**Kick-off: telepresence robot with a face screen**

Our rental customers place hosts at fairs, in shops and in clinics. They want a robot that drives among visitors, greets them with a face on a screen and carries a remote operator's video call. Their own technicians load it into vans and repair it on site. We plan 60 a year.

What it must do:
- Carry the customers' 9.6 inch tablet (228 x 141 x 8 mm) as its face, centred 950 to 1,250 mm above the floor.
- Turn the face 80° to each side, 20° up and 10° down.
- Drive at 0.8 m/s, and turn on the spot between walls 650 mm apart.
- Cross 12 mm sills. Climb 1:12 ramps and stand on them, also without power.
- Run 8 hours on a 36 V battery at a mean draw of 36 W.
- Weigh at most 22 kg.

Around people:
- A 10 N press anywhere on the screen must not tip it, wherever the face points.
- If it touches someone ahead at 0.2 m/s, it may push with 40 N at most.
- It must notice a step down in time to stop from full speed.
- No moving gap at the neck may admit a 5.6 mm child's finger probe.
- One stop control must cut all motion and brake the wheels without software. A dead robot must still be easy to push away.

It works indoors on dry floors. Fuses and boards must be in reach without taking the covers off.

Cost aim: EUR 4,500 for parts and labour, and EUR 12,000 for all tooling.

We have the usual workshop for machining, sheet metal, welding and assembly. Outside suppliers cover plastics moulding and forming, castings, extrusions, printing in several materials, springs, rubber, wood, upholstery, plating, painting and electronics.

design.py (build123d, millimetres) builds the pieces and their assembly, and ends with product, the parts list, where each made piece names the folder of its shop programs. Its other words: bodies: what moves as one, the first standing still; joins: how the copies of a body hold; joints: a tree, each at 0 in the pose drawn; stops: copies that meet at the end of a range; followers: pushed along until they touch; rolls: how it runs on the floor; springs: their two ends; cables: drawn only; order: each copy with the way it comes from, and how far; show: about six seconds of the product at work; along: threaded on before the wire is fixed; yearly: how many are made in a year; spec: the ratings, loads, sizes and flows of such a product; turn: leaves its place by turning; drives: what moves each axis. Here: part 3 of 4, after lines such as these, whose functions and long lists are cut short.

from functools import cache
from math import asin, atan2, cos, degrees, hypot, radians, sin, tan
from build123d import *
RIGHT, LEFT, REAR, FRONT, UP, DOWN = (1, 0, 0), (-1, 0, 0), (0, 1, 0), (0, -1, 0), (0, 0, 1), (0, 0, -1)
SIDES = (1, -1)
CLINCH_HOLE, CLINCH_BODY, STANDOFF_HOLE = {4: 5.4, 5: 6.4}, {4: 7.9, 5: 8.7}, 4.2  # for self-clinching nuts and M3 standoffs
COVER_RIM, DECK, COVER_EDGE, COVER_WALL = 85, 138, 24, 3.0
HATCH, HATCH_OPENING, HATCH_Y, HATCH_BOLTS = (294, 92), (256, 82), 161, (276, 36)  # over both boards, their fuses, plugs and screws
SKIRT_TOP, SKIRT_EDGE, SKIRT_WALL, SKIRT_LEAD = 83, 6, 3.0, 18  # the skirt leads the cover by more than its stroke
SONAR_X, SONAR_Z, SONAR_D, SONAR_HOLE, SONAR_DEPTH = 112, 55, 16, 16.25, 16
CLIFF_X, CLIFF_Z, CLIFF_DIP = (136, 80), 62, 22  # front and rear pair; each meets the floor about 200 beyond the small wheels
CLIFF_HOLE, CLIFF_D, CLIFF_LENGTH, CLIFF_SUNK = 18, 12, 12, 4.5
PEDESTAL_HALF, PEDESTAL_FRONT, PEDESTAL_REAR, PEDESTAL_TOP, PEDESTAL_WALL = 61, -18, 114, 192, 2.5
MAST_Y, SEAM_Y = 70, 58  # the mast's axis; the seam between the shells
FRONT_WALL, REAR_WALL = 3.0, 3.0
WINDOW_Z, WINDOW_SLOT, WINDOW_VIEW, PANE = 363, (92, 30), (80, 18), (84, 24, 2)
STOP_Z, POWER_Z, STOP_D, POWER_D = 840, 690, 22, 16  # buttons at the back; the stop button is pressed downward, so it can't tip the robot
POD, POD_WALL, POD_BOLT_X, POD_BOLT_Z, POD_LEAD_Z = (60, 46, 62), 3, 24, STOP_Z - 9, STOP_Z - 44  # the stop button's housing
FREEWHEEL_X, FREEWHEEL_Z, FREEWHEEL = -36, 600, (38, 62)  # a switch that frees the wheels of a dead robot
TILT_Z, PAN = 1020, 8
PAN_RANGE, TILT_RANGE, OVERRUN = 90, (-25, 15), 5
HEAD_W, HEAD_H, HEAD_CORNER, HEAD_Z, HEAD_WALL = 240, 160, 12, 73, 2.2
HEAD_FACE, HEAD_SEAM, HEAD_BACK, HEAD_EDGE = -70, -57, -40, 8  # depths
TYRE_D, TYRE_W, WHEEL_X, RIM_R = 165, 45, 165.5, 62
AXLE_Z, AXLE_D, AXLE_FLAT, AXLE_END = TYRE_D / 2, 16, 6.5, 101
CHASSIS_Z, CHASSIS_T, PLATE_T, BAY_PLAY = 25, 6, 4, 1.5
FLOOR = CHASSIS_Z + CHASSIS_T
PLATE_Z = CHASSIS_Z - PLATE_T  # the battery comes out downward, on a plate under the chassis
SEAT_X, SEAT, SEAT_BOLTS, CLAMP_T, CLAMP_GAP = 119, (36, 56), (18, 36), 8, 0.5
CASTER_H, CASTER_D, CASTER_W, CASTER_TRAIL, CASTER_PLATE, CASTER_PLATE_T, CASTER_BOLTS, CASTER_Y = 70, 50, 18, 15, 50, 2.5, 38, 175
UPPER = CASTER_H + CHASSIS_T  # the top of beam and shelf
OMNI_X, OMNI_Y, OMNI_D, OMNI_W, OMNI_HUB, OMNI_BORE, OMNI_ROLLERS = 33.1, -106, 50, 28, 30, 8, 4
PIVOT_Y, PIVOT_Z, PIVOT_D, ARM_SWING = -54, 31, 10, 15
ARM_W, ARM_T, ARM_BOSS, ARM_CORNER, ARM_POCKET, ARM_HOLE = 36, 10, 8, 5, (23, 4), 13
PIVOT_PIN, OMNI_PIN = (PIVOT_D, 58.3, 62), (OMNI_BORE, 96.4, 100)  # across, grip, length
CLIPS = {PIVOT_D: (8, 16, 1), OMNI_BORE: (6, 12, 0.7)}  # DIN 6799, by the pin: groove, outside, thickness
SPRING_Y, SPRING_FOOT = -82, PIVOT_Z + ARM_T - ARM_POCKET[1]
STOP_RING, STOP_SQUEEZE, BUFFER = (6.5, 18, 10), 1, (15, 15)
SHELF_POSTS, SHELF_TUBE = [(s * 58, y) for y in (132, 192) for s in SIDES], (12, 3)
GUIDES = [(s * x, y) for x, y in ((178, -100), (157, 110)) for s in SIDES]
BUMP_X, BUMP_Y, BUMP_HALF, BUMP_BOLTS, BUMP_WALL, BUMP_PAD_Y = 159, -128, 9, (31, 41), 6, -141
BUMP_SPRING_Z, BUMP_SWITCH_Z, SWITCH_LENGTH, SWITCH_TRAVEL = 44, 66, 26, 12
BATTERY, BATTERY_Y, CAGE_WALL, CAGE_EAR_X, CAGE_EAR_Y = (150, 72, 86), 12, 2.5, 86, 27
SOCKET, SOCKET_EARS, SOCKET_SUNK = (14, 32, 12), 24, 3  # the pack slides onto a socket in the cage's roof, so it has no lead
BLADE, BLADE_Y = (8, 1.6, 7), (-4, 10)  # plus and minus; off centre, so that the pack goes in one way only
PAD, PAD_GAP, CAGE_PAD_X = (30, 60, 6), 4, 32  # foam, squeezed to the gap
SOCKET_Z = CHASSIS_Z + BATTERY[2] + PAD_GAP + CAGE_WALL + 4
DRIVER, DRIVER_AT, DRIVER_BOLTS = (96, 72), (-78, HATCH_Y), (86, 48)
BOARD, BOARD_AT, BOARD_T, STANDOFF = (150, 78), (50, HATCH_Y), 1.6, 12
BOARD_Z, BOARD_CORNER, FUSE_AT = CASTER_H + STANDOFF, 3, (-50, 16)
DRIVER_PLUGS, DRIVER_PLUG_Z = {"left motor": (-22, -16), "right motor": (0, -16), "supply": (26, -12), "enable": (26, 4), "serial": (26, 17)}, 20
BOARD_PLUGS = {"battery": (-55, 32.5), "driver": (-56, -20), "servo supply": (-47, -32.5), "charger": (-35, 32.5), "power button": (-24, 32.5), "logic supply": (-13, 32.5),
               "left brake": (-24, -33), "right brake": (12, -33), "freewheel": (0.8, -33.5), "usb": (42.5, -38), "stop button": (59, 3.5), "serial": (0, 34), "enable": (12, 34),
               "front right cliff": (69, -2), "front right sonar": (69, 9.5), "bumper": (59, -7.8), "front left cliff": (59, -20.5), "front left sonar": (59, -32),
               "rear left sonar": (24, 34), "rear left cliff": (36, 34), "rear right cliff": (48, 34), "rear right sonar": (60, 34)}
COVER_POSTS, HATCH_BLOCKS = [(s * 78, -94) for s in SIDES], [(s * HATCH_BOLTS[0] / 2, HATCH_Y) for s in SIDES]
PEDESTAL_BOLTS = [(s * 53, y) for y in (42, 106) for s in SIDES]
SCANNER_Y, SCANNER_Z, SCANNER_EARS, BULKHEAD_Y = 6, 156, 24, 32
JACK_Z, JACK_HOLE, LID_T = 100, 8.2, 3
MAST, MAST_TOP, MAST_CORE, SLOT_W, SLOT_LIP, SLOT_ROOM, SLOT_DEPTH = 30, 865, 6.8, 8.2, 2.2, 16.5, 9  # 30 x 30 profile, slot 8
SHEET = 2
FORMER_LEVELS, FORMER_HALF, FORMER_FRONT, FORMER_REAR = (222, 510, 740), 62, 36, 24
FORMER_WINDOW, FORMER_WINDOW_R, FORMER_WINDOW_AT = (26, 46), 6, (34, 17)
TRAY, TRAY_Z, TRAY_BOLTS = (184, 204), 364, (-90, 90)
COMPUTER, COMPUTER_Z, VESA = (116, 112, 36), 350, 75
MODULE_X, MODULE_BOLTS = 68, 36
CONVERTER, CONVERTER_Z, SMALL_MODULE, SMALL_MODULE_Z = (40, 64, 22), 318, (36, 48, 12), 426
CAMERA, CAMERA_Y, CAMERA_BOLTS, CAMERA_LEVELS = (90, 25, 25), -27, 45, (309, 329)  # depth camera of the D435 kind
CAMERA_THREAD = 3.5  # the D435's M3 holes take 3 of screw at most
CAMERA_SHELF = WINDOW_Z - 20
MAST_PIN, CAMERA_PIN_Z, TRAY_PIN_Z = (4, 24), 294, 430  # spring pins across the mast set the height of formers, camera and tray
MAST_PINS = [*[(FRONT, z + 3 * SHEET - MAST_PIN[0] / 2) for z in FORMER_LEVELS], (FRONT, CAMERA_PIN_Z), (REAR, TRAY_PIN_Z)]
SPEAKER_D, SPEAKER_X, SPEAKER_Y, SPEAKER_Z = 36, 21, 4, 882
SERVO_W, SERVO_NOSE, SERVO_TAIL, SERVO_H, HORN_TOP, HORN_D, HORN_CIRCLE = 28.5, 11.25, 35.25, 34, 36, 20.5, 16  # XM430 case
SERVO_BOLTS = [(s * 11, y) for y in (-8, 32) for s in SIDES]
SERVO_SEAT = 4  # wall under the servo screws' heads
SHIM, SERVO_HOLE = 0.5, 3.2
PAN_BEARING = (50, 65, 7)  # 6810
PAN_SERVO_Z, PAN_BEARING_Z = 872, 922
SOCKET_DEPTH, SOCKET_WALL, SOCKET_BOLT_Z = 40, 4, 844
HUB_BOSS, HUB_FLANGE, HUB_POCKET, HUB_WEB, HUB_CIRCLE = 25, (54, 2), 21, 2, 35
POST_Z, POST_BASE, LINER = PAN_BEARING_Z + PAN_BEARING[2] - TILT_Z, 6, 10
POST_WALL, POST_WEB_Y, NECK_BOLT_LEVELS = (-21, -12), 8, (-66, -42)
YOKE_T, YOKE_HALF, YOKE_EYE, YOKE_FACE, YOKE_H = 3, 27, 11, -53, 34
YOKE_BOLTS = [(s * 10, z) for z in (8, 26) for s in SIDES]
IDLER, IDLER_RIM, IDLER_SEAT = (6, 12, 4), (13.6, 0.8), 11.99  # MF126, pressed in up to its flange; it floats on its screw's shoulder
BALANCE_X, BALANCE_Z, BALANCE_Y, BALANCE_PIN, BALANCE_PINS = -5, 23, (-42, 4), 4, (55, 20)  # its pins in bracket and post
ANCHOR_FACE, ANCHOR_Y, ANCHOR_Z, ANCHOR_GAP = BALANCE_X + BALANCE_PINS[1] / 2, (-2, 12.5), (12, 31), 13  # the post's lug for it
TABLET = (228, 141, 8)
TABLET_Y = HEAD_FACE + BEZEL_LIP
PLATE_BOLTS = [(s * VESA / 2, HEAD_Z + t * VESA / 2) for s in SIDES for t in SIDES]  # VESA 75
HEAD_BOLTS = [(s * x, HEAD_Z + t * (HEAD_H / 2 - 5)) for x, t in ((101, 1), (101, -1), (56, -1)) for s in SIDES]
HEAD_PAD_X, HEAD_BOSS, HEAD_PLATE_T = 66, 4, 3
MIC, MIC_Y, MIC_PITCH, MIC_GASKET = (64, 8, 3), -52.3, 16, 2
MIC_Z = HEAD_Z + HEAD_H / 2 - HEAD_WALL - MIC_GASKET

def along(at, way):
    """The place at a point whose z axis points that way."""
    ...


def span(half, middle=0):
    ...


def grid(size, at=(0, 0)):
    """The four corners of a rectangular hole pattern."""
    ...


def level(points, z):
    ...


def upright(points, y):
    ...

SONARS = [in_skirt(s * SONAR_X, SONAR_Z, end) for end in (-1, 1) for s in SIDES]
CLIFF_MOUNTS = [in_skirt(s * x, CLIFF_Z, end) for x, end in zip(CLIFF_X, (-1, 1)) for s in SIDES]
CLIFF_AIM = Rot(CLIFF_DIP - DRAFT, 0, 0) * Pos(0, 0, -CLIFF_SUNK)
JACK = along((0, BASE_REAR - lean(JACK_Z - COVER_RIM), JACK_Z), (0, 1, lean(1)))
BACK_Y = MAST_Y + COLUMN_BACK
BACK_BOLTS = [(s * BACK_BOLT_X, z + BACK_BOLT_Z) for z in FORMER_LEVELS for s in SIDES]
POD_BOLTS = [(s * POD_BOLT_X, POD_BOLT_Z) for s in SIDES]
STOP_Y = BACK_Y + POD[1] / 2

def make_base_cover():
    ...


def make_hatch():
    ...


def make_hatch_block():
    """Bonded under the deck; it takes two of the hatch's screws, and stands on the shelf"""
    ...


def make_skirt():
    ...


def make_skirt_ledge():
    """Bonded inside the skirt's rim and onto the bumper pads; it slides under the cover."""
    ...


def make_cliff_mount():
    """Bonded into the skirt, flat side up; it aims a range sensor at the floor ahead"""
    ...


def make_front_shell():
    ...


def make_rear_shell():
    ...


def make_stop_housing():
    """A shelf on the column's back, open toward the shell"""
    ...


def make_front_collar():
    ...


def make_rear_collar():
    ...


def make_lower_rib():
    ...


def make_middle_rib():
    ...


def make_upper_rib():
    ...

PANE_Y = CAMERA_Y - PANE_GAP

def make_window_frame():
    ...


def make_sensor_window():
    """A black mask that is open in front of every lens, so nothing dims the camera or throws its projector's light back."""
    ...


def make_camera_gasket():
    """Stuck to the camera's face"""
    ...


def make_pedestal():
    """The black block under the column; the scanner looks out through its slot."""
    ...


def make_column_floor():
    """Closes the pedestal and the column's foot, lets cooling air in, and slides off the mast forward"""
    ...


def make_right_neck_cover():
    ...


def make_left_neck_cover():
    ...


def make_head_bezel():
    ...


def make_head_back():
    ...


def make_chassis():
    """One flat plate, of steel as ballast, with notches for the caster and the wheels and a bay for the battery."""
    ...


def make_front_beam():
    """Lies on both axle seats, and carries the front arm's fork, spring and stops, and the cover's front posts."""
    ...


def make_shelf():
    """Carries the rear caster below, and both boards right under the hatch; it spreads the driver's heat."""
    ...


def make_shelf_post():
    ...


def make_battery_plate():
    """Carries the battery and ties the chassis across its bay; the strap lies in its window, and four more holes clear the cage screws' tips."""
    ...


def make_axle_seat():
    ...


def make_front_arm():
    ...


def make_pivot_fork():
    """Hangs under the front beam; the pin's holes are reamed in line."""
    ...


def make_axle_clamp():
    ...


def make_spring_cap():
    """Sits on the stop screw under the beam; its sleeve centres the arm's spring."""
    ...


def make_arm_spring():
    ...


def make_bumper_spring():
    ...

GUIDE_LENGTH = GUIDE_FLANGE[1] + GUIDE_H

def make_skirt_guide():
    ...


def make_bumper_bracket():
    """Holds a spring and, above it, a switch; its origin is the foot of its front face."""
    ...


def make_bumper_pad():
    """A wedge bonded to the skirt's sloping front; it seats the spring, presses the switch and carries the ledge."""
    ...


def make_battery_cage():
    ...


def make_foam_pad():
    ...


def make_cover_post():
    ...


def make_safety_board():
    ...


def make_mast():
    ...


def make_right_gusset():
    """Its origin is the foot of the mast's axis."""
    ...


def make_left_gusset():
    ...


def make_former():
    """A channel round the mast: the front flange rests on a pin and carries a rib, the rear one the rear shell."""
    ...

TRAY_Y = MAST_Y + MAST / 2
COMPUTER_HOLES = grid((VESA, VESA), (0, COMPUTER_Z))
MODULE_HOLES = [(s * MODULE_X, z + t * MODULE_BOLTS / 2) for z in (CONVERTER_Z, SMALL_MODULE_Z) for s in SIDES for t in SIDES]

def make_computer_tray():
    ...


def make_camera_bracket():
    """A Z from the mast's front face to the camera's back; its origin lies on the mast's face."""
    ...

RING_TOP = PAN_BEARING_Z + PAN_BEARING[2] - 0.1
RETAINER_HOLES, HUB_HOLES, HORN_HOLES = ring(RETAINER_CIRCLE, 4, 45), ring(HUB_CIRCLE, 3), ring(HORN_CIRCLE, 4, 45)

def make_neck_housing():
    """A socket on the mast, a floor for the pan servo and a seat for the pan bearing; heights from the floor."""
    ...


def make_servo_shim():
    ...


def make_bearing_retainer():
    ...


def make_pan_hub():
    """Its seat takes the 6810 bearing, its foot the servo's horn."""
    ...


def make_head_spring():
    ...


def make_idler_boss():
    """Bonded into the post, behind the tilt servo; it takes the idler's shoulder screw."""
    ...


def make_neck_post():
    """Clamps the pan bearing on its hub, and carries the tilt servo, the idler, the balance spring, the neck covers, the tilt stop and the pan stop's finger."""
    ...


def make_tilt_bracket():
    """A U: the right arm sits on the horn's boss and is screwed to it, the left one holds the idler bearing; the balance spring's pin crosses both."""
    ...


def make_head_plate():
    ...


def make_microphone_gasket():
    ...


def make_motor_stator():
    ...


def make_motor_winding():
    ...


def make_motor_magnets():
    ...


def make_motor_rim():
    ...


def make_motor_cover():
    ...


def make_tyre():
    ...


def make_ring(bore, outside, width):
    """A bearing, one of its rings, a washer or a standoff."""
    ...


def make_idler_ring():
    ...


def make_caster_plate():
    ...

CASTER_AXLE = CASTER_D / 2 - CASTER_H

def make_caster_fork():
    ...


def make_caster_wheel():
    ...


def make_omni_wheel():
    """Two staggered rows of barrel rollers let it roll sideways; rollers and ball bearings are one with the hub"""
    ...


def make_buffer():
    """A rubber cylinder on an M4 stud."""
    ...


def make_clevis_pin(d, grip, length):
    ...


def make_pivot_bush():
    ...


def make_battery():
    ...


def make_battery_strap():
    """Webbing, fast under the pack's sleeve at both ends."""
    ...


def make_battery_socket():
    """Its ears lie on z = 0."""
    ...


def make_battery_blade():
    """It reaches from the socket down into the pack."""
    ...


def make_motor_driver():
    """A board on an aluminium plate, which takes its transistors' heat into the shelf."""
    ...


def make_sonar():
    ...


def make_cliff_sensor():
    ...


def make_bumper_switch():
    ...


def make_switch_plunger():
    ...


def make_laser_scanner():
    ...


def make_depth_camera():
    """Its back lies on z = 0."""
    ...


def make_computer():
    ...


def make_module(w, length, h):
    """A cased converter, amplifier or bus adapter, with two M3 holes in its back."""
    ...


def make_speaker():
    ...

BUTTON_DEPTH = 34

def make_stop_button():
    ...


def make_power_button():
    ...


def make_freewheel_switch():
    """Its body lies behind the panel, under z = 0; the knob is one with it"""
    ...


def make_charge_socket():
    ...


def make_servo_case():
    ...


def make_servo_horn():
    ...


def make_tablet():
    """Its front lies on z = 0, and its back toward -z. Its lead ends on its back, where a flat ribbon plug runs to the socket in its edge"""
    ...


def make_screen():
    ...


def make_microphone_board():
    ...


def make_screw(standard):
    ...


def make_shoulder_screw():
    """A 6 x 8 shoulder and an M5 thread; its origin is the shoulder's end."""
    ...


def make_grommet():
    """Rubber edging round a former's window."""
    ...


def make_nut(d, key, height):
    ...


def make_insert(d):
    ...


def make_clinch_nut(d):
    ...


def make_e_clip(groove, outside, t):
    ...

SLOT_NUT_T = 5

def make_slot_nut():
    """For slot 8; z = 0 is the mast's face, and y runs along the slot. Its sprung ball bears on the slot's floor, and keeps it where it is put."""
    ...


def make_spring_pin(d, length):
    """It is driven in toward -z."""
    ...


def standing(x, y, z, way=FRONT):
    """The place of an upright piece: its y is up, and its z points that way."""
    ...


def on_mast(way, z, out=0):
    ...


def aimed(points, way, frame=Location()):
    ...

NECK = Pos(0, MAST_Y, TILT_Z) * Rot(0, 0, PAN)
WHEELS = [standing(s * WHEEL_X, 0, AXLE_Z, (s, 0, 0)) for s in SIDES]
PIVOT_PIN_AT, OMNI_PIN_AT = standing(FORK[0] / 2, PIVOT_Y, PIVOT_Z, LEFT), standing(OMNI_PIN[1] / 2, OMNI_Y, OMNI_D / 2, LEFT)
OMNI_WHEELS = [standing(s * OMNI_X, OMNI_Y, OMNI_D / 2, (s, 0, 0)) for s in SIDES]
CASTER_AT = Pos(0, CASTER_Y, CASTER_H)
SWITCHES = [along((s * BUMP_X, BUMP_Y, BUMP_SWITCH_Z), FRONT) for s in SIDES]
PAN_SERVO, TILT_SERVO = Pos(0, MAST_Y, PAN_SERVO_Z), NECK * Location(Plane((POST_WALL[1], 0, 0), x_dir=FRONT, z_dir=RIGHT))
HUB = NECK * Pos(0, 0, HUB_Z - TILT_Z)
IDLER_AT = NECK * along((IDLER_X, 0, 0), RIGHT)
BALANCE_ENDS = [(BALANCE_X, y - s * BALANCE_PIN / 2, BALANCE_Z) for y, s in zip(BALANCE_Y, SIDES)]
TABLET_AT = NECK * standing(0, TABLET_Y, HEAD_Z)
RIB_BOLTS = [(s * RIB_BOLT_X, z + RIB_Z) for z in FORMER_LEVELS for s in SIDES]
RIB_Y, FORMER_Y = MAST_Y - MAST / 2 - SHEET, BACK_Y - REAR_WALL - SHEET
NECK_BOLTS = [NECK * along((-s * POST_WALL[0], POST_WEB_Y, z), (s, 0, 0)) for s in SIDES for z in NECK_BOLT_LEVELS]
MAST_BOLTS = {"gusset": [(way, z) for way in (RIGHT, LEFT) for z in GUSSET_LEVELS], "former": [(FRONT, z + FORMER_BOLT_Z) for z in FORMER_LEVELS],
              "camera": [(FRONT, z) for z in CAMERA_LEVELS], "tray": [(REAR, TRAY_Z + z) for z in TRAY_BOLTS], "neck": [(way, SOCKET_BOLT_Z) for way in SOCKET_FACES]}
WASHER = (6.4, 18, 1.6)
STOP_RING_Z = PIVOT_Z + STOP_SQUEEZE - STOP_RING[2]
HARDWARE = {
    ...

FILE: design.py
    "Socket nut": ("ISO4035 M8x1", [JACK * along((0, 0, -COVER_WALL), DOWN)]),  # the socket's own panel nut
    "Column floor screw": ("ISO7380 M4x10", aimed(level(PEDESTAL_BOLTS, PEDESTAL_TOP + LID_T), UP)),
    "Former nut": ("CLINCH M4", aimed(upright(BACK_BOLTS, FORMER_Y), FRONT)),
    "Former screw": ("ISO7380 M6x10", [on_mast(*b, SHEET) for b in MAST_BOLTS["former"]]),
    "Camera screw": ("ISO7380 M3x5", aimed([(s * CAMERA_BOLTS / 2, CAMERA_Y + CAMERA[1] + SHEET, WINDOW_Z) for s in SIDES], REAR)),
    "Camera bracket screw": ("ISO7380 M6x10", [on_mast(*b, SHEET) for b in MAST_BOLTS["camera"]]),
    "Computer screw": ("ISO7380 M4x8", aimed(upright(COMPUTER_HOLES, TRAY_Y), FRONT)),
    "Module screw": ("ISO7380 M3x6", aimed(upright(MODULE_HOLES, TRAY_Y + SHEET), REAR)),
    "Tray screw": ("ISO7380 M6x10", [on_mast(*b, SHEET) for b in MAST_BOLTS["tray"]]),
    "Rib insert": ("INSERT M4x6", aimed(upright(RIB_BOLTS, RIB_Y), REAR)),
    "Rib screw": ("ISO7380 M4x8", aimed(upright(RIB_BOLTS, RIB_Y + SHEET), REAR)),
    "Stop housing insert": ("INSERT M4x6", aimed(upright(POD_BOLTS, BACK_Y), FRONT)),
    "Stop housing screw": ("ISO7380 M4x8", aimed(upright(POD_BOLTS, BACK_Y - REAR_WALL), FRONT)),
    "Rear shell screw": ("ISO7380 M4x8", aimed(upright(BACK_BOLTS, BACK_Y), REAR)),
    "Neck housing washer": ("ISO7093 M6", [on_mast(*b, SOCKET_WALL) for b in MAST_BOLTS["neck"]]),
    "Neck housing screw": ("ISO7380 M6x12", [on_mast(*b, SOCKET_WALL + WASHER[2]) for b in MAST_BOLTS["neck"]]),
    "Pan servo screw": ("ISO4762 M2.5x8", aimed(level(SERVO_BOLTS, -SERVO_SEAT), DOWN, PAN_SERVO)),
    "Hub screw, thread lock": ("ISO4762 M2x4", aimed(level(HORN_HOLES, HUB_WEB), UP, HUB)),
    "Retainer insert": ("INSERT M3x4", aimed(level(RETAINER_HOLES, RING_TOP), UP, Pos(0, MAST_Y))),
    "Retainer screw": ("ISO7380 M3x6", aimed(level(RETAINER_HOLES, PAN_BEARING_Z + PAN_BEARING[2] + SHEET), UP, Pos(0, MAST_Y))),
    "Neck post insert": ("INSERT M3x4", NECK_BOLTS),
    "Neck post screw, thread lock": ("ISO4762 M3x12", aimed(level(HUB_HOLES, POST_Z + POST_BASE), UP, NECK)),
    "Tilt servo screw": ("ISO4762 M2.5x8", aimed(level(SERVO_BOLTS, -SERVO_SEAT), DOWN, TILT_SERVO)),
    "Tilt horn screw, thread lock": ("ISO4762 M2x5", aimed(level(HORN_HOLES, HORN_TOP + YOKE_T), UP, TILT_SERVO)),
    "Tilt bracket nut": ("CLINCH M4", aimed(upright(YOKE_BOLTS, YOKE_FACE + YOKE_T), REAR, NECK)),
    "Neck cover screw": ("ISO7380 M3x8", [p * Pos(0, 0, 4) for p in NECK_BOLTS]),
    "Head back insert": ("INSERT M4x6", aimed(upright(PLATE_BOLTS, YOKE_FACE), FRONT, NECK)),
    "Head plate screw": ("ISO7380 M4x8", aimed(upright(PLATE_BOLTS, YOKE_FACE - HEAD_PLATE_T), FRONT, NECK)),
    "Tilt bracket screw": ("ISO7380 M4x10", aimed(upright(YOKE_BOLTS, YOKE_FACE - HEAD_PLATE_T), FRONT, NECK)),
    "Bezel insert": ("INSERT M3x4", aimed(upright(HEAD_BOLTS, HEAD_SEAM), REAR, NECK)),
    "Bezel screw": ("ISO7380 M3x8", aimed(upright(HEAD_BOLTS, HEAD_SEAM + HEAD_BOSS), REAR, NECK)),
}


def fitted(name):
    """The copies of a small standard part."""
    standard, places = HARDWARE[name]
    others = {"STANDOFF M3x12": lambda: make_ring(3, STANDOFF_HOLE, STANDOFF), "ISO7093 M6": lambda: make_ring(*WASHER), "CLINCH M4": lambda: make_clinch_nut(4), "CLINCH M5": lambda: make_clinch_nut(5),
              "INSERT M3x4": lambda: make_insert(3), "INSERT M4x6": lambda: make_insert(4), "ISO4035 M10x0.75": lambda: make_nut(10, 16, 5), "ISO4035 M8x1": lambda: make_nut(8, 13, 4),
              "ISO4035 M6": lambda: make_nut(6, 10, 3)}
    part = others[standard]() if standard in others else make_screw(standard)
    return [place * part for place in places]


if __name__ == "__main__":
    assembly = Compound(children=[
        make_chassis(),  # Chassis-1
        Pos(0, 0, CASTER_H) * make_front_beam(),  # Front beam-1
        Pos(0, 0, CASTER_H) * make_shelf(),  # Shelf-1
        *[Pos(x, y, FLOOR) * make_shelf_post() for x, y in SHELF_POSTS],  # Shelf post
        *[Pos(s * SEAT_X) * make_axle_seat() for s in SIDES],  # Axle seat
        *[Pos(s * SEAT_X, 0, AXLE_Z + AXLE_FLAT) * make_axle_clamp() for s in SIDES],  # Axle clamp
        *[w * make_motor_stator() for w in WHEELS],  # Hub motor stator
        *[w * make_motor_winding() for w in WHEELS],  # Hub motor winding
        *[w * make_motor_rim() for w in WHEELS],  # Hub motor rotor
        *[w * make_motor_magnets() for w in WHEELS],  # Hub motor magnets
        *[w * make_motor_cover() for w in WHEELS],  # Hub motor cover
        *[w * Pos(0, 0, -27) * make_ring(17.04, 35, 10) for w in WHEELS],  # Hub motor cover bearing
        *[w * Pos(0, 0, 13) * make_ring(12.04, 28, 8) for w in WHEELS],  # Hub motor rim bearing
        *[w * make_tyre() for w in WHEELS],  # Tyre
        CASTER_AT * make_caster_plate(),  # Caster plate-1
        CASTER_AT * make_caster_fork(),  # Caster fork-1
        CASTER_AT * along((0, CASTER_TRAIL, CASTER_AXLE), RIGHT) * make_caster_wheel(),  # Caster wheel-1
        Pos(0, PIVOT_Y) * make_pivot_fork(),  # Pivot fork-1
        make_front_arm(),  # Front arm-1
        *[along((s * ARM_W / 2, PIVOT_Y, PIVOT_Z), (s, 0, 0)) * make_pivot_bush() for s in SIDES],  # Pivot bush
        PIVOT_PIN_AT * make_clevis_pin(*PIVOT_PIN),  # Pivot pin-1
        PIVOT_PIN_AT * Pos(0, 0, PIVOT_PIN[1]) * Rot(0, 0, 90) * make_e_clip(*CLIPS[PIVOT_D]),  # Pivot clip-1
        *[w * make_omni_wheel() for w in OMNI_WHEELS],  # Omni wheel
        OMNI_PIN_AT * make_clevis_pin(*OMNI_PIN),  # Wheel pin-1

        OMNI_PIN_AT * Pos(0, 0, OMNI_PIN[1]) * Rot(0, 0, 90) * make_e_clip(*CLIPS[OMNI_BORE]),  # Wheel clip-1
        Pos(0, SPRING_Y, SPRING_FOOT) * make_arm_spring(),  # Arm spring-1
        along((0, SPRING_Y, CASTER_H), DOWN) * make_spring_cap(),  # Spring cap-1
        Pos(0, SPRING_Y, STOP_RING_Z) * make_ring(*STOP_RING),  # Arm stop ring-1
        Pos(0, OMNI_Y, CASTER_H) * make_buffer(),  # Arm buffer-1
        make_skirt(),  # Skirt-1
        Pos(0, 0, SKIRT_TOP - LID_T) * make_skirt_ledge(),  # Skirt ledge-1
        *[Pos(x, y, CHASSIS_Z - GUIDE_LENGTH) * make_skirt_guide() for x, y in GUIDES],  # Skirt guide
        *[Pos(s * BUMP_X, BUMP_PAD_Y, BUMP_SPRING_Z) * make_bumper_pad() for s in SIDES],  # Bumper pad
        *[Pos(s * BUMP_X, BUMP_Y, FLOOR) * make_bumper_bracket() for s in SIDES],  # Bumper bracket
        *[along((s * BUMP_X, BUMP_PAD_Y, BUMP_SPRING_Z), REAR) * make_bumper_spring() for s in SIDES],  # Bumper spring
        *[p * make_bumper_switch() for p in SWITCHES],  # Bumper switch
        *[p * make_switch_plunger() for p in SWITCHES],  # Switch plunger
        *[p * make_sonar() for p in SONARS],  # Sonar
        *[p * make_cliff_mount() for p in CLIFF_MOUNTS],  # Cliff mount
        *[p * CLIFF_AIM * make_cliff_sensor() for p in CLIFF_MOUNTS],  # Cliff sensor
        Pos(0, 0, PLATE_Z) * make_battery_plate(),  # Battery plate-1
        Pos(0, BATTERY_Y, CHASSIS_Z) * make_battery(),  # Battery-1
        Pos(0, BATTERY_Y, CHASSIS_Z) * make_battery_strap(),  # Battery strap-1
        Pos(0, BATTERY_Y, FLOOR) * make_battery_cage(),  # Battery cage-1
        Pos(0, BATTERY_Y, SOCKET_Z) * make_battery_socket(),  # Battery socket-1
        *[Pos(0, BATTERY_Y + y, SOCKET_Z) * make_battery_blade() for y in BLADE_Y],  # Battery blade
        *[Pos(s * CAGE_PAD_X, BATTERY_Y, CHASSIS_Z + BATTERY[2] + PAD_GAP - PAD[2]) * make_foam_pad() for s in SIDES],  # Foam pad
        Pos(*DRIVER_AT, UPPER) * make_motor_driver(),  # Motor driver-1
        Pos(*BOARD_AT, BOARD_Z) * make_safety_board(),  # Safety board-1
        make_base_cover(),  # Base cover-1
        *[Pos(x, y, UPPER) * make_cover_post() for x, y in COVER_POSTS],  # Cover post
        *[Pos(x, y, DECK - COVER_WALL) * make_hatch_block() for x, y in HATCH_BLOCKS],  # Hatch block
        Pos(0, HATCH_Y, DECK) * make_hatch(),  # Hatch-1
        JACK * make_charge_socket(),  # Charge socket-1
        make_pedestal(),  # Pedestal-1
        Pos(0, SCANNER_Y, SCANNER_Z) * make_laser_scanner(),  # Laser scanner-1
        Pos(0, 0, PEDESTAL_TOP) * make_column_floor(),  # Column floor-1
        Pos(0, MAST_Y, FLOOR) * make_mast(),  # Mast-1
        Pos(0, MAST_Y, FLOOR) * make_right_gusset(),  # Right gusset-1
        Pos(0, MAST_Y, FLOOR) * make_left_gusset(),  # Left gusset-1
        *[on_mast(*b) * make_slot_nut() for bolts in MAST_BOLTS.values() for b in bolts],  # Slot nut
        *[on_mast(*p, SHEET + 1) * make_spring_pin(*MAST_PIN) for p in MAST_PINS],  # Mast pin
        *[Pos(0, MAST_Y, z) * make_former() for z in FORMER_LEVELS],  # Former
        *[Pos(s * FORMER_WINDOW_AT[0], MAST_Y + FORMER_WINDOW_AT[1], z) * make_grommet() for z in FORMER_LEVELS for s in SIDES],  # Grommet
        Pos(0, MAST_Y - MAST / 2, CAMERA_SHELF) * make_camera_bracket(),  # Camera bracket-1
        standing(0, CAMERA_Y + CAMERA[1], WINDOW_Z) * make_depth_camera(),  # Depth camera-1
        standing(0, CAMERA_Y, WINDOW_Z) * make_camera_gasket(),  # Camera gasket-1
        standing(0, TRAY_Y, TRAY_Z, REAR) * make_computer_tray(),  # Computer tray-1
        standing(0, TRAY_Y + SHEET, COMPUTER_Z, REAR) * make_computer(),  # Computer-1
        *[standing(s * MODULE_X, TRAY_Y, CONVERTER_Z) * make_module(*CONVERTER) for s in SIDES],  # Converter
        standing(MODULE_X, TRAY_Y, SMALL_MODULE_Z) * make_module(*SMALL_MODULE),  # Amplifier-1
        standing(-MODULE_X, TRAY_Y, SMALL_MODULE_Z) * make_module(*SMALL_MODULE),  # Bus adapter-1
        make_front_shell(),  # Front shell-1
        make_front_collar(),  # Front collar-1
        make_lower_rib(),  # Lower rib-1
        make_middle_rib(),  # Middle rib-1
        make_upper_rib(),  # Upper rib-1
        make_window_frame(),  # Window frame-1
        standing(0, PANE_Y, WINDOW_Z) * make_sensor_window(),  # Sensor window-1
        *[standing(s * SPEAKER_X, SPEAKER_Y, SPEAKER_Z, REAR) * make_speaker() for s in SIDES],  # Speaker
        make_rear_shell(),  # Rear shell-1
        make_rear_collar(),  # Rear collar-1
        make_stop_housing(),  # Stop housing-1
        Pos(0, STOP_Y, STOP_Z) * make_stop_button(),  # Stop button-1
        along((0, STOP_Y, STOP_Z - POD_WALL), DOWN) * make_nut(STOP_D, 27, 4),  # Stop button nut-1
        standing(0, BACK_Y, POWER_Z, REAR) * make_power_button(),  # Power button-1
        standing(0, BACK_Y - REAR_WALL, POWER_Z) * make_nut(POWER_D, 19, 3),  # Power button nut-1
        standing(FREEWHEEL_X, BACK_Y - REAR_WALL, FREEWHEEL_Z, REAR) * make_freewheel_switch(),  # Freewheel switch-1
        standing(FREEWHEEL_X, BACK_Y, FREEWHEEL_Z, REAR) * make_nut(STOP_D, 27, 4),  # Freewheel switch nut-1
        Pos(0, MAST_Y) * make_neck_housing(),  # Neck housing-1
        Pos(0, MAST_Y, PAN_SERVO_Z - SHIM) * make_servo_shim(),  # Servo shim-1
        *[p * make_servo_case() for p in (PAN_SERVO, TILT_SERVO)],  # Servo case
        *[p * make_servo_horn() for p in (PAN_SERVO * Rot(0, 0, PAN), TILT_SERVO)],  # Servo horn
        HUB * make_pan_hub(),  # Pan hub-1
        Pos(0, MAST_Y, PAN_BEARING_Z) * make_ring(PAN_BEARING[0], 55, PAN_BEARING[2]),  # Pan bearing inner ring-1
        Pos(0, MAST_Y, PAN_BEARING_Z) * make_ring(55.04, *PAN_BEARING[1:]),  # Pan bearing outer ring-1
        Pos(0, MAST_Y, PAN_BEARING_Z + PAN_BEARING[2]) * make_bearing_retainer(),  # Bearing retainer-1
        NECK * make_neck_post(),  # Neck post-1
        NECK * along((POST_WALL[1], 0, 0), LEFT) * make_idler_boss(),  # Idler boss-1
        NECK * make_tilt_bracket(),  # Tilt bracket-1
        NECK * along((BALANCE_PINS[0] / 2, BALANCE_Y[0], BALANCE_Z), RIGHT) * make_spring_pin(BALANCE_PIN, BALANCE_PINS[0]),  # Bracket pin-1
        NECK * along((ANCHOR_FACE, BALANCE_Y[1], BALANCE_Z), RIGHT) * make_spring_pin(BALANCE_PIN, BALANCE_PINS[1]),  # Anchor pin-1
        NECK * along(BALANCE_ENDS[0], REAR) * make_head_spring(),  # Head spring-1
        IDLER_AT * make_ring(IDLER[0], 8, IDLER[2]),  # Idler inner ring-1
        IDLER_AT * make_idler_ring(),  # Idler outer ring-1
        NECK * along((POST_WALL[0], 0, 0), LEFT) * make_shoulder_screw(),  # Idler screw, thread lock-1
        NECK * make_right_neck_cover(),  # Right neck cover-1
        NECK * make_left_neck_cover(),  # Left neck cover-1
        NECK * make_head_back(),  # Head back-1
        NECK * standing(0, YOKE_FACE, 0) * make_head_plate(),  # Head plate-1
        *[NECK * standing(s * HEAD_PAD_X, YOKE_FACE - HEAD_PLATE_T, HEAD_Z) * make_foam_pad() for s in SIDES],  # Foam pad
        NECK * Pos(0, MIC_Y, MIC_Z) * make_microphone_gasket(),  # Microphone gasket-1
        NECK * Pos(0, MIC_Y, MIC_Z) * make_microphone_board(),  # Microphone board-1
        NECK * make_head_bezel(),  # Head bezel-1
        TABLET_AT * make_tablet(),  # Tablet-1
        TABLET_AT * make_screen(),  # Screen-1
        *fitted("Standoff"),  # Standoff
        *fitted("Battery plate screw, thread lock"),  # Battery plate screw, thread lock
        *fitted("Clamp screw, thread lock"),  # Clamp screw, thread lock
        *fitted("Beam screw, thread lock"),  # Beam screw, thread lock
        *fitted("Seat screw, thread lock"),  # Seat screw, thread lock
        *fitted("Fork screw, thread lock"),  # Fork screw, thread lock
        *fitted("Arm stop washer"),  # Arm stop washer
        *fitted("Arm stop screw"),  # Arm stop screw
        *fitted("Arm stop lock nut"),  # Arm stop lock nut
        *fitted("Shelf screw, thread lock"),  # Shelf screw, thread lock
        *fitted("Caster screw, thread lock"),  # Caster screw, thread lock
        *fitted("Bumper bracket screw"),  # Bumper bracket screw
        *fitted("Switch nut"),  # Switch nut
        *fitted("Guide screw, thread lock"),  # Guide screw, thread lock
        *fitted("Driver screw"),  # Driver screw
        *fitted("Board screw"),  # Board screw
        *fitted("Mast screw, thread lock"),  # Mast screw, thread lock
        *fitted("Gusset foot screw, thread lock"),  # Gusset foot screw, thread lock
        *fitted("Gusset foot nut"),  # Gusset foot nut
        *fitted("Gusset screw"),  # Gusset screw
        *fitted("Cage screw, thread lock"),  # Cage screw, thread lock
        *fitted("Battery socket insert"),  # Battery socket insert
        *fitted("Battery socket screw"),  # Battery socket screw
        *fitted("Cover post insert"),  # Cover post insert
        *fitted("Cover screw"),  # Cover screw
        *fitted("Hatch insert"),  # Hatch insert
        *fitted("Hatch screw"),  # Hatch screw
        *fitted("Pedestal insert"),  # Pedestal insert
        *fitted("Pedestal screw"),  # Pedestal screw
        *fitted("Scanner insert"),  # Scanner insert
        *fitted("Scanner screw"),  # Scanner screw
        *fitted("Socket nut"),  # Socket nut
        *fitted("Column floor screw"),  # Column floor screw
        *fitted("Former nut"),  # Former nut
        *fitted("Former screw"),  # Former screw
        *fitted("Camera screw"),  # Camera screw
        *fitted("Camera bracket screw"),  # Camera bracket screw
        *fitted("Computer screw"),  # Computer screw
        *fitted("Module screw"),  # Module screw
        *fitted("Tray screw"),  # Tray screw
        *fitted("Rib insert"),  # Rib insert
        *fitted("Rib screw"),  # Rib screw
        *fitted("Stop housing insert"),  # Stop housing insert
        *fitted("Stop housing screw"),  # Stop housing screw
        *fitted("Rear shell screw"),  # Rear shell screw
        *fitted("Neck housing washer"),  # Neck housing washer
        *fitted("Neck housing screw"),  # Neck housing screw
        *fitted("Pan servo screw"),  # Pan servo screw
        *fitted("Hub screw, thread lock"),  # Hub screw, thread lock
        *fitted("Retainer insert"),  # Retainer insert
        *fitted("Retainer screw"),  # Retainer screw
        *fitted("Neck post insert"),  # Neck post insert
        *fitted("Neck post screw, thread lock"),  # Neck post screw, thread lock
        *fitted("Tilt servo screw"),  # Tilt servo screw
        *fitted("Tilt horn screw, thread lock"),  # Tilt horn screw, thread lock
        *fitted("Tilt bracket nut"),  # Tilt bracket nut
        *fitted("Neck cover screw"),  # Neck cover screw
        *fitted("Head back insert"),  # Head back insert
        *fitted("Head plate screw"),  # Head plate screw
        *fitted("Tilt bracket screw"),  # Tilt bracket screw
        *fitted("Bezel insert"),  # Bezel insert
        *fitted("Bezel screw"),  # Bezel screw
    ])


# ---------------------------------------------------------------- cables
BEND = 3.2  # cable bends, in diameters


def cable(d, colour, *corners):
    """A cable through corners, each rounded; a body's name among them holds the corners that follow it."""
    body, marks = "base", []
    for c in corners:
        if isinstance(c, str):
            body = c
        else:
            marks.append((body, Vector(c)))
    ways = [(b[1] - a[1]).normalized() for a, b in zip(marks, marks[1:])]
    through = [(*marks[0], ways[0])]
    for (body, at), before, after in zip(marks[1:], ways, ways[1:]):
        cut = max(BEND * d * tan(radians(before.get_angle(after)) / 2), 1)
        through += [(body, at - before * cut, before), (body, at + after * cut, after)]
    through.append((*marks[-1], ways[-1]))
    return {"d": d, "finish": f"{colour} rubber", "through": [[b, [round(v, 2) for v in at], [round(v, 3) for v in way]] for b, at, way in through]}


def from_board(plug, z, aside=0):
    """Up from a plug of the safety board to a height."""
    x, y = (a + b for a, b in zip(BOARD_AT, BOARD_PLUGS[plug]))
    return (x, y + aside, BOARD_Z + BOARD_T), (x, y + aside, z)


def to_driver(plug, z, aside=0):
    x, y = (a + b for a, b in zip(DRIVER_AT, DRIVER_PLUGS[plug]))
    return (x + aside, y, z), (x + aside, y, UPPER + DRIVER_PLUG_Z)


def to_freewheel(x, y, z):
    """Up a lane left of the mast, to a terminal under the freewheel switch."""
    return (x, y, z), (x, y, FREEWHEEL_Z - FREEWHEEL[0] / 2 * cos(asin(2 * (x - FREEWHEEL_X) / FREEWHEEL[0])))


def in_neck(*points):
    return [(NECK * Pos(p)).position for p in points]


def into_sensor(place, *points):
    """The last corners of a lead, in the frame of a sensor on the skirt."""
    return "bumper", *[(place * Pos(p)).position for p in points]


def into_rear_sonar(k):
    return into_sensor(SONARS[k], (0, 0, -SONAR_DEPTH - 9), (0, 0, -SONAR_DEPTH))


def into_rear_cliff(k):
    return into_sensor(CLIFF_MOUNTS[k] * CLIFF_AIM, (0, 0, -CLIFF_LENGTH - 6), (0, 0, -CLIFF_LENGTH))


def front_sensor_cables(side, name):
    """Sonar, cliff sensor and bumper switch of one front corner, in three lanes over the axle seat; the left ones cross behind the mast."""
    def lane(plug, x, z, low, aside=0):
        start = from_board(plug, low if side < 0 else z, aside)
        across = [(start[0][0], 112, low), (-x, 112, low)] if side < 0 else []
        return [*start, *across, (side * x, 70, z), (side * x, -50, z)]

    k, end, switch = side < 0, BUMP_Y + SWITCH_LENGTH, side * BUMP_X
    return [cable(2.5, "grey", *lane(f"front {name} sonar", 122, 120, 99), *into_sensor(SONARS[k], (0, 38, -37), (0, 13, -12), (0, SONAR_D / 2, -12))),
            cable(2.5, "grey", *lane(f"front {name} cliff", 127, 116, 102), *into_sensor(CLIFF_MOUNTS[k] * CLIFF_AIM, (0, 24, -CLIFF_LENGTH - 25), (0, 0, -CLIFF_LENGTH - 5), (0, 0, -CLIFF_LENGTH))),
            cable(2.5, "yellow", *lane("bumper", 132, 112, 105, side * 2.5), (side * 132, end + 8.5, 96), (switch, end + 8.5, 88), (switch, end + 8.5, BUMP_SWITCH_Z), (switch, end, BUMP_SWITCH_Z))]


PORTS_BELOW, PORTS_ABOVE = span(COMPUTER[1] / 2, COMPUTER_Z)
CONVERTER_IN, CONVERTER_OUT = span(CONVERTER[1] / 2, CONVERTER_Z)
MODULE_IN, MODULE_OUT = span(SMALL_MODULE[1] / 2, SMALL_MODULE_Z)
HEAD_LEAD_Y = YOKE_FACE + 6
USB = (BOARD_AT[0] + BOARD_PLUGS["usb"][0], BOARD_AT[1] + BOARD_PLUGS["usb"][1], BOARD_Z + BOARD_T + 6)

# Rails
#   36 V (42 V full), 20 A fuse: battery -> its socket -> safety board. The charger feeds it through a 3 A fuse and a diode.
#   36 V drives, 12 A peak: behind the board's relay (20 A, 200 V DC) -> motor driver, and the servo converter. A second relay first charges their capacitors through 68 ohm.
#   36 V logic, 2 A: behind the power button -> logic converter, and the board's own 12 V and 5 V regulators (0.5 A each).
#   12 V, 5 A: logic converter -> computer and amplifier. The computer's USB feeds depth camera and scanner.
#   5 V, 3 A: the computer's USB-C port -> tablet, whose one lead also carries its network.
#   12 V, 5 A: servo converter -> bus adapter -> pan servo -> tilt servo (2.3 A each at stall).
# Drives and inputs
#   Hub motors: three phases (13 A peak) and Hall sensors in one lead to the motor driver, which the board commands by a serial line.
#   Brakes: with the stop loop open or the power off, a relay joins each wheel's phases through 2.7 ohm (2.2 A, a stop in 0.24 m), and 0.4 s later a second one shorts them.
#     At each start the controller rolls a little, drops the loop, and checks both brakes by its inertial sensor. It enables the driver's output 0.3 s after the relays.
#   Freewheel switch: four poles open two phases of each brake lead, so a dead robot can be pushed; the fifth opens the stop loop, so it can't drive without brakes.
#   Servos: drivers and encoders inside; one three-wire bus from the adapter, on the computer's USB.
#   Stop button and freewheel switch: one loop, in series with all relay coils and with the driver's enable input, so each of them cuts wheels and neck
#     in two ways and brakes the wheels, with no software. The controller reads the loop and the drive rail, and won't start again if the relay has stuck.
#   Bumper switches: a loop of their own on one plug, to the driver's forward limit input and the controller. Open, it has the driver brake and refuse to go ahead, with no software;
#     backing away and the neck still work.
#   Sonars and cliff sensors: 5 V and a signal each, to the board's controller, which is on the computer's USB.
#   Microphones: a USB-C lead of their own to the computer. Speakers: from the amplifier. No fan.
# Every lead has a plug at its ends and is tied to mast, gussets or cage; plugs and ties aren't drawn, and the leads have no step in the order
CABLES = [
    cable(6, "red", *from_board("battery", 126), (-66, 122, 126), (-66, BATTERY_Y, 126), (-SOCKET[0] / 2, BATTERY_Y, 126)),
    cable(6, "red", *from_board("driver", 116), *to_driver("supply", 116)),
    cable(3, "grey", *from_board("serial", 116), (44, 176, 116), *to_driver("serial", 116)),
    cable(3, "yellow", *from_board("enable", 119.5), (50, 168, 119.5), *to_driver("enable", 119.5)),
    cable(4, "orange", *from_board("left brake", 123), (-25, 102, 123), *to_freewheel(-25, 79.5, 123)),
    cable(4, "orange", *from_board("right brake", 117), (20, 104, 117), (-25, 100, 117), *to_freewheel(-25, 74.5, 117)),
    cable(3, "yellow", *from_board("freewheel", 111), (20, 104, 111), (-25, 94, 111), *to_freewheel(-25, 69.5, 111)),
    cable(4, "orange", *reversed(to_driver("left motor", 112, 4.5)), (-46, 100, 112), *to_freewheel(-38.5, 69.5, 112)),
    cable(4, "orange", *reversed(to_driver("right motor", 118, 4.5)), (-41, 100, 118), *to_freewheel(-33, 69.5, 118)),
    cable(5.5, "black", (AXLE_END, 0, AXLE_Z), (83, 0, AXLE_Z), (83, 108, AXLE_Z), (-20, 108, 88), (-81.5, 104, 120), *to_driver("right motor", 120, -3.5)),
    cable(5.5, "black", (-AXLE_END, 0, AXLE_Z), (-83, 0, AXLE_Z), (-83, 70, AXLE_Z), (-103.5, 104, 118), *to_driver("left motor", 118, -3.5)),
    cable(4, "red", *from_board("charger", 99), (0, 208.5, 99), (JACK * Pos(0, 0, -13)).position),
    *front_sensor_cables(1, "right"),
    *front_sensor_cables(-1, "left"),
    cable(2.5, "grey", *from_board("rear right sonar", 100), (SONAR_X, 213, 100), *into_rear_sonar(2)),
    cable(2.5, "grey", *from_board("rear right cliff", 104), (CLIFF_X[1], 213, 104), *into_rear_cliff(2)),
    cable(2.5, "grey", *from_board("rear left cliff", 108), (68, 213, 108), (-CLIFF_X[1], 213, 108), *into_rear_cliff(3)),
    cable(2.5, "grey", *from_board("rear left sonar", 111), (56, 213, 111), (-SONAR_X, 213, 111), *into_rear_sonar(3)),
    cable(3, "yellow", *from_board("stop button", 124), (70, 70, 124), (25, 70, 124), (25, 70, POD_LEAD_Z - 25), (25, 95, POD_LEAD_Z), (0, 112, POD_LEAD_Z), (0, STOP_Y, POD_LEAD_Z), (0, STOP_Y, STOP_Z - BUTTON_DEPTH)),
    cable(3, "red", *from_board("power button", 129), (25, 77, 129), (25, 77, POWER_Z - 40), (25, 103, POWER_Z), (POWER_D / 2 - 1, 103, POWER_Z)),
    cable(4, "red", *from_board("logic supply", 124), (30, 100, 124), (36, 74, 124), (36, 74, 244), (60, 74, 268), (60, 74, CONVERTER_IN)),
    cable(4, "red", *from_board("servo supply", 109), (-30, 104, 109), (-30, 76, 109), (-30, 76, 240), (-60, 74, 268), (-60, 74, CONVERTER_IN)),
    cable(4, "black", USB, (USB[0], 96, USB[2]), (36, 96, USB[2]), (36, 96, PORTS_BELOW)),
    cable(3, "black", (-8, SCANNER_Y + 19, SCANNER_Z + 8), (-8, 44, SCANNER_Z + 8), (-43.5, 44, SCANNER_Z + 8), (-43.5, 74, SCANNER_Z + 8), (-39, 98, SCANNER_Z + 8), (-39, 98, PORTS_BELOW)),
    cable(4, "red", (78, 74, CONVERTER_IN), (78, 74, 248), (48, 104, 248), (48, 104, PORTS_BELOW)),
    *[cable(3, "red", (s * MODULE_X, 79, CONVERTER_OUT), (s * MODULE_X, 79, MODULE_IN)) for s in SIDES],
    *[cable(3, "black", (s * 46, 102, PORTS_ABOVE), (s * 46, 102, 482), (s * 78, 79, 482), (s * 78, 79, MODULE_OUT)) for s in SIDES],
    cable(4, "black", (34, 100, PORTS_ABOVE), (34, 100, 486), (34, 70, 486), (40, 62, 400), (66, 20, WINDOW_Z), (66, CAMERA_Y + 15, WINDOW_Z), (CAMERA[0] / 2, CAMERA_Y + 15, WINDOW_Z)),
    *[cable(1.5, colour, (x + k, 79, MODULE_OUT), (x + k, 79, 468), (x + k, y, 490), (s * SPEAKER_X + k, y, 660), (s * SPEAKER_X + k, SPEAKER_Y + 12, 845), (s * SPEAKER_X + k, SPEAKER_Y + 12, SPEAKER_Z - 12))
      for s, x, y in ((1, 55, 30), (-1, 62, 24)) for k, colour in ((-1, "white"), (1, "red"))],
    cable(2.5, "black", (-58, 79, MODULE_OUT), (-58, 79, 468), (-43, 79, 495), (-43, 79, 530), (-44, 61, 565), (-44, 61, 640), (-34, 79, 700), (-34, 79, 815), (-8, 120, 855), (-8, 120, PAN_SERVO_Z + 16), (-8, MAST_Y + SERVO_TAIL, PAN_SERVO_Z + 16)),
    cable(2.5, "black", (SERVO_W / 2, 80, PAN_SERVO_Z + 10), (24, 80, PAN_SERVO_Z + 10), (21, 62, 880), (14, 32, 878), (14, 32, 898), (15, 58, 900),  # a slack loop
          "neck", *in_neck((13.4, -12, -104), (13.4, -12, -60), (13, -9, -SERVO_TAIL))),
    cable(3.5, "black", (25, 98, PORTS_ABOVE), (25, 98, 560), (33, 72, 640), (33, 72, 772), (20, 45, 800), (8, 44, 820), (0, 22, 846), (6, 44, 876),  # a slack bow
          "neck", *in_neck((3.7, -17.6, -112), (3.7, -17.6, 6)), "head", *in_neck((4, HEAD_LEAD_Y, 50), (4, HEAD_LEAD_Y, HEAD_Z + 6), (4, TABLET_Y + TABLET[2], HEAD_Z + 6))),
    cable(2.5, "black", (40, 106, PORTS_ABOVE), (40, 106, 470), (40, 98, 495), (40, 98, 560), (39, 72, 640), (39, 72, 774), (25, 42, 802), (13, 42, 822), (5, 20, 847), (10.5, 44, 876),  # a slack bow
          "neck", *in_neck((8.5, -17.6, -112), (8.5, -17.6, 6)), "head", *in_neck((9, HEAD_LEAD_Y, 50), (16, HEAD_LEAD_Y, HEAD_Z), (16, MIC_Y + 2.5, HEAD_Z + 50), (16, MIC_Y + 2.5, MIC_Z - 1.6))),
]


# ---------------------------------------------------------------- product
def copies(name, *numbers):
    return [f"{name}-{k}" for k in numbers or range(1, len(HARDWARE[name][1]) + 1)]


def every(names, *numbers):
    return [c for name in names for c in copies(name, *numbers)]


def batch(k, size):
    """The numbers of the k-th set of so many copies."""
    return range((k - 1) * size + 1, k * size + 1)


def put(names, way=UP, travel=60):
    return {"put": [names] if isinstance(names, str) else names, "from": [round(v, 4) for v in way], "travel": travel}


def fit(name, *numbers, travel=45):
    """Steps that bring small parts in along their axes."""
    ways = {}
    for copy in copies(name, *numbers):
        way = HARDWARE[name][1][int(copy.rpartition("-")[2]) - 1].z_axis.direction
        ways.setdefault(tuple(round(v, 4) for v in way), []).append(copy)
    return [put(names, way, min(travel, 14) if "insert" in name or "nut" in name else travel) for way, names in ways.items()]


def group(name, first, *steps):
    return {"group": name, "steps": [{"put": [first]}, *steps]}


def made(material, finish, *names):
    return {n: {"folder": n.lower().replace(" ", "_"), "material": material, "finish": finish} for n in names}


def bought(name, grams, finish, material, threads=()):
    return {"bought": name, "grams": grams, "finish": finish, "material": material, **({"threads": list(threads)} if threads else {})}


def thread(d, pitch, points, depth, male=False):
    return [{"male": male, "d": d, "pitch": pitch, "from": list(p), "to": [p[0], p[1], p[2] + depth]} for p in points]


def hinge(name, on, at, axis, **more):
    return {"name": name, "type": "hinge", "on": on, "moves": more.pop("moves", name), "at": list(at), "axis": list(axis), **more}


def pressed(name, *hosts):
    """Joins for inserts and clinch parts, shared evenly among their hosts."""
    parts = copies(name)
    return [[c, hosts[k * len(hosts) // len(parts)], "press"] for k, c in enumerate(parts)]


BLUE, BRONZE = "#161c96 paint", "#5c4526 paint"
HUB_MOTOR = "6.5 inch brushless hub motor 36 V 250 W with Hall encoder and solid tyre"
CASTER, SWITCH, SLEW = "swivel caster 50 mm, 70 high, ball bearing", "plunger switch M10, normally closed, opens at 1 mm, 12 mm travel, 30 V 1 A", "ball bearing 6810-2RS 50x65x7"
SERVO, SLATE = "bus servo XM430-W350 12 V 4.1 N m, 353:1, 12 bit magnetic encoder", "9.6 inch tablet 5 V 7 W with camera"
PACK, IDLER_BEARING = "lithium-ion battery 36 V 8.8 Ah with protection board, thermistor, blade contacts and pull strap", "flanged ball bearing MF126-ZZ 6x12x4"
BLADE_SOCKET = "two-pole blade connector for a battery, 60 V 30 A, with lead"
MODULE_THREADS = thread(3, 0.5, [(0, s * MODULE_BOLTS / 2, 0) for s in SIDES], 6)
STATOR_PARTS = ("Hub motor stator", "Hub motor winding")
ROTOR_PARTS = ("Hub motor rotor", "Hub motor magnets", "Hub motor cover", "Hub motor cover bearing", "Hub motor rim bearing", "Tyre")  # the bearings' inner rings stay with the axle
CASTER_PARTS = ("Caster plate", "Caster fork", "Caster wheel")
NECK_RIGHT, NECK_REAR = NECK.x_axis.direction, NECK.y_axis.direction
HEAD_WAY = (NECK * Rot(-TILT_RANGE[1], 0, 0)).y_axis.direction * -1  # the hood's lap slides over the neck's ball
YOKE_WAY = (NECK * Rot(-50, 0, 0)).y_axis.direction * -1  # the tilt bracket comes in steeply, over the visor's cheeks
HANDS = ((1, "right"), (2, "left"))
TOP_SPEED = round(degrees(800 / (TYRE_D / 2)))  # 0.8 m/s

product = {
    "name": "Telepresence robot with face screen",
    "yearly": 60,
    "pieces": {
        **made("ABS", BLUE, "Front shell", "Rear shell"),
        **made("ABS", BRONZE, "Base cover", "Hatch"),
        **made("ABS", "black plastic", "Skirt", "Skirt ledge", "Column floor"),
        **made("PA12", BLUE, "Front collar", "Rear collar"),
        **made("PA12", "yellow paint", "Stop housing"),
        **made("PA12", "black paint", "Head bezel", "Head back", "Right neck cover", "Left neck cover", "Pedestal"),
        **made("PA12", "#3a3f52 paint", "Window frame"),
        **made("PA12", "dark grey plastic", "Neck housing", "Bumper bracket", "Battery cage"),
        **made("PA12", "black plastic", "Neck post", "Cliff mount"),
        **made("PETG", "dark grey plastic", "Lower rib", "Middle rib", "Upper rib", "Cover post", "Hatch block", "Bumper pad"),
        **made("acrylic", "black plastic", "Sensor window"),
        **made("aluminium 5052-H32", "aluminium", "Front beam", "Shelf", "Battery plate", "Right gusset", "Left gusset", "Former", "Camera bracket", "Computer tray", "Servo shim", "Bearing retainer", "Head plate"),
        **made("aluminium 5052-H32", "black paint", "Tilt bracket"),
        **made("aluminium 6061-T6", "aluminium", "Axle seat", "Front arm", "Pivot fork", "Pan hub", "Idler boss", "Spring cap", "Skirt guide"),
        **made("aluminium 6063-T6", "aluminium", "Mast", "Shelf post"),
        **made("structural steel S355", "zinc steel", "Chassis", "Axle clamp"),
        **made("spring steel", "steel", "Arm spring", "Bumper spring", "Head spring"),
        **made("foam", "dark grey foam", "Foam pad", "Microphone gasket", "Camera gasket"),
        **made("FR4", "green plastic", "Safety board"),
        "Hub motor stator": bought(HUB_MOTOR, 1170, "steel", "steel"),
        "Hub motor winding": bought(HUB_MOTOR, 380, "copper", "copper"),
        "Hub motor rotor": bought(HUB_MOTOR, 480, "aluminium", "aluminium"),
        "Hub motor magnets": bought(HUB_MOTOR, 190, "nickel", "steel"),
        "Hub motor cover": bought(HUB_MOTOR, 110, "aluminium", "aluminium"),
        "Hub motor cover bearing": bought(HUB_MOTOR, 39, "steel", "steel"),
        "Hub motor rim bearing": bought(HUB_MOTOR, 21, "steel", "steel"),
        "Tyre": bought(HUB_MOTOR, 410, "black rubber", "rubber"),
        "Caster plate": bought(CASTER, 60, "zinc steel", "steel"),
        "Caster fork": bought(CASTER, 55, "zinc steel", "steel"),
        "Caster wheel": bought(CASTER, 40, "dark grey plastic", "PA6"),
        "Pivot bush": bought("flanged plain bearing 10x12x10, polymer", 0.7, "dark grey plastic", "acetal (POM)"),
        "Pivot pin": bought("grooved clevis pin 10 x 62", 40, "stainless steel", "stainless steel"),
        "Pivot clip": {"bought": "DIN6799 8"},
        "Omni wheel": bought("double omni wheel 50 x 28, bore 8, two ball bearings, 15 kg", 50, "dark grey plastic", "PA6"),
        "Wheel pin": bought("grooved clevis pin 8 x 100", 40, "stainless steel", "stainless steel"),
        "Wheel clip": {"bought": "DIN6799 6"},
        "Arm stop ring": bought("rubber spacer 18 x 6.5 x 10, NBR 60 Shore A", 2.7, "black rubber", "rubber NBR"),

        "Arm buffer": bought("rubber buffer 15 x 15 with M4 stud, NR 55 Shore A", 5, "black rubber", "rubber NR", thread(4, 0.7, [(0, 0, 10)], -10, True)),
        "Bumper switch": bought(SWITCH, 7, "black plastic", "brass", thread(10, 0.75, [(0, 0, 0)], -14, True)),
        "Switch plunger": bought(SWITCH, 1, "red plastic", "acetal (POM)"),
        "Sonar": bought("ultrasonic range sensor 5 V, 16 mm", 6, "#2c2c2c plastic", "ABS"),
        "Cliff sensor": bought("infrared time-of-flight range sensor 5 V, 1 m, 12 mm barrel", 3, "black plastic", "ABS"),
        "Battery": bought(PACK, 2097, "blue plastic", "PVC"),
        "Battery strap": bought(PACK, 3, "black fabric", "webbing"),
        "Battery socket": bought(BLADE_SOCKET, 11, "black plastic", "PA6"),
        "Battery blade": bought(BLADE_SOCKET, 1.6, "nickel", "brass"),
        "Motor driver": bought("dual field-oriented motor driver 24 to 48 V, 2 x 15 A, with enable and forward limit inputs", 230, "green plastic", "aluminium"),
        "Charge socket": {"bought": "JACK 5.5x2.1"},
        "Laser scanner": bought("2D laser scanner 5 V 1 W, 12 m, USB", 47, "#26282b plastic", "PC"),
        "Slot nut": bought("slot nut M6 with spring ball, for slot 8", 8, "zinc steel", "steel", thread(6, 1, [(0, 0, -1)], 1 - SLOT_LIP - SLOT_NUT_T)),
        "Mast pin": bought("spring pin ISO 8752, 4 x 24", 1.3, "blackened steel", "spring steel"),
        "Bracket pin": bought("spring pin ISO 8752, 4 x 55", 3.3, "blackened steel", "spring steel"),
        "Anchor pin": bought("spring pin ISO 8752, 4 x 20", 1.2, "blackened steel", "spring steel"),
        "Grommet": bought("rubber edging for 2 mm sheet, 135 long", 2.2, "black rubber", "rubber"),
        "Depth camera": bought("stereo depth camera D435, USB 5 V 2 W", 72, "dark grey paint", "aluminium", thread(3, 0.5, [(s * CAMERA_BOLTS / 2, 0, 0) for s in SIDES], CAMERA_THREAD)),
        "Computer": bought("fanless computer 12 V 12 W, with a 15 W USB-C port", 480, "dark grey paint", "aluminium", thread(4, 0.7, level(grid((VESA, VESA)), 0), 8)),
        "Converter": bought("DC-DC converter 20 to 60 V in, 12 V 5 A out", 90, "aluminium", "aluminium", MODULE_THREADS),
        "Amplifier": bought("stereo amplifier 12 V 2 x 3 W", 25, "black plastic", "aluminium", MODULE_THREADS),
        "Bus adapter": bought("USB bus adapter with 12 V power inlet", 20, "black plastic", "aluminium", MODULE_THREADS),
        "Speaker": bought("loudspeaker 36 mm 4 ohm 3 W", 26, "black paint", "steel"),
        "Stop button": bought("emergency stop button 22 mm, latching, normally closed", 30, "red plastic", "PA6", thread(STOP_D, 1, [(0, 0, 0)], -14, True)),
        "Freewheel switch": bought("rotary cam switch 22 mm, on-off, five poles, 20 A", 110, "black plastic", "PA6", thread(STOP_D, 1, [(0, 0, 10)], -10, True)),
        **{f"{name} nut": bought("panel nut M22x1", 6, "nickel", "brass", thread(STOP_D, 1, [(0, 0, 0)], 4)) for name in ("Stop button", "Freewheel switch")},
        "Power button": bought("latching power switch 16 mm, 48 V 5 A", 16, "stainless steel", "stainless steel", thread(POWER_D, 1, [(0, 0, 0)], -14, True)),
        "Power button nut": bought("panel nut M16x1", 3, "nickel", "brass", thread(POWER_D, 1, [(0, 0, 0)], 3)),
        "Servo case": bought(SERVO, 76, "black paint", "aluminium", thread(2.5, 0.45, level(SERVO_BOLTS, 0), 5.5)),
        "Servo horn": bought(SERVO, 6, "aluminium", "aluminium", thread(2, 0.4, level(HORN_HOLES, HORN_TOP), -3)),
        "Pan bearing inner ring": bought(SLEW, 20, "steel", "steel"),
        "Pan bearing outer ring": bought(SLEW, 32, "steel", "steel"),
        "Idler inner ring": bought(IDLER_BEARING, 0.6, "steel", "steel"),
        "Idler outer ring": bought(IDLER_BEARING, 1.3, "steel", "steel"),
        "Idler screw, thread lock": bought("shoulder screw 6 x 8, M5", 4.8, "stainless steel", "stainless steel", thread(5, 0.8, [(0, 0, 0)], -7, True)),
        "Microphone board": bought("USB microphone array 5 V", 4, "green plastic", "FR4"),
        "Tablet": bought(SLATE, 350, "black plastic", "aluminium"),
        "Screen": bought(SLATE, 90, "#b5dde3 plastic", "glass"),
        **{name: {"bought": standard} for name, (standard, _) in HARDWARE.items()},
        **{name: bought("large washer ISO 7093, M6", 2.8, "zinc steel", "steel") for name in ("Arm stop washer", "Neck housing washer")},
    },
    "bodies": {
        "base": ["Chassis-1"],
        **{f"{n} wheel": every(ROTOR_PARTS, k) for k, n in HANDS},
        "swivel": ["Caster fork-1"],
        "caster": ["Caster wheel-1"],
        "front arm": [*every(("Front arm", "Wheel pin", "Wheel clip"), 1), *copies("Pivot bush", 1, 2)],
        **{f"{n} omni wheel": [f"Omni wheel-{k}"] for k, n in HANDS},
        "bumper": ["Skirt-1", "Skirt ledge-1", *copies("Bumper pad", 1, 2), *every(("Sonar", "Cliff mount", "Cliff sensor"), 1, 2, 3, 4)],
        "right plunger": ["Switch plunger-1"],
        "left plunger": ["Switch plunger-2"],
        "neck": ["Servo horn-1", "Servo case-2", *every(("Pan hub", "Pan bearing inner ring", "Neck post", "Anchor pin", "Idler boss", "Idler inner ring", "Idler screw, thread lock", "Right neck cover", "Left neck cover"), 1),
                 *every(("Hub screw, thread lock", "Neck post insert", "Neck post screw, thread lock", "Tilt servo screw", "Neck cover screw"))],
        "head": ["Servo horn-2", *every(("Tilt bracket", "Bracket pin", "Idler outer ring", "Head back", "Head plate", "Microphone gasket", "Microphone board", "Head bezel", "Tablet", "Screen"), 1), *copies("Foam pad", 3, 4),
                 *every(("Tilt horn screw, thread lock", "Tilt bracket nut", "Head back insert", "Head plate screw", "Tilt bracket screw", "Bezel insert", "Bezel screw"))],
    },
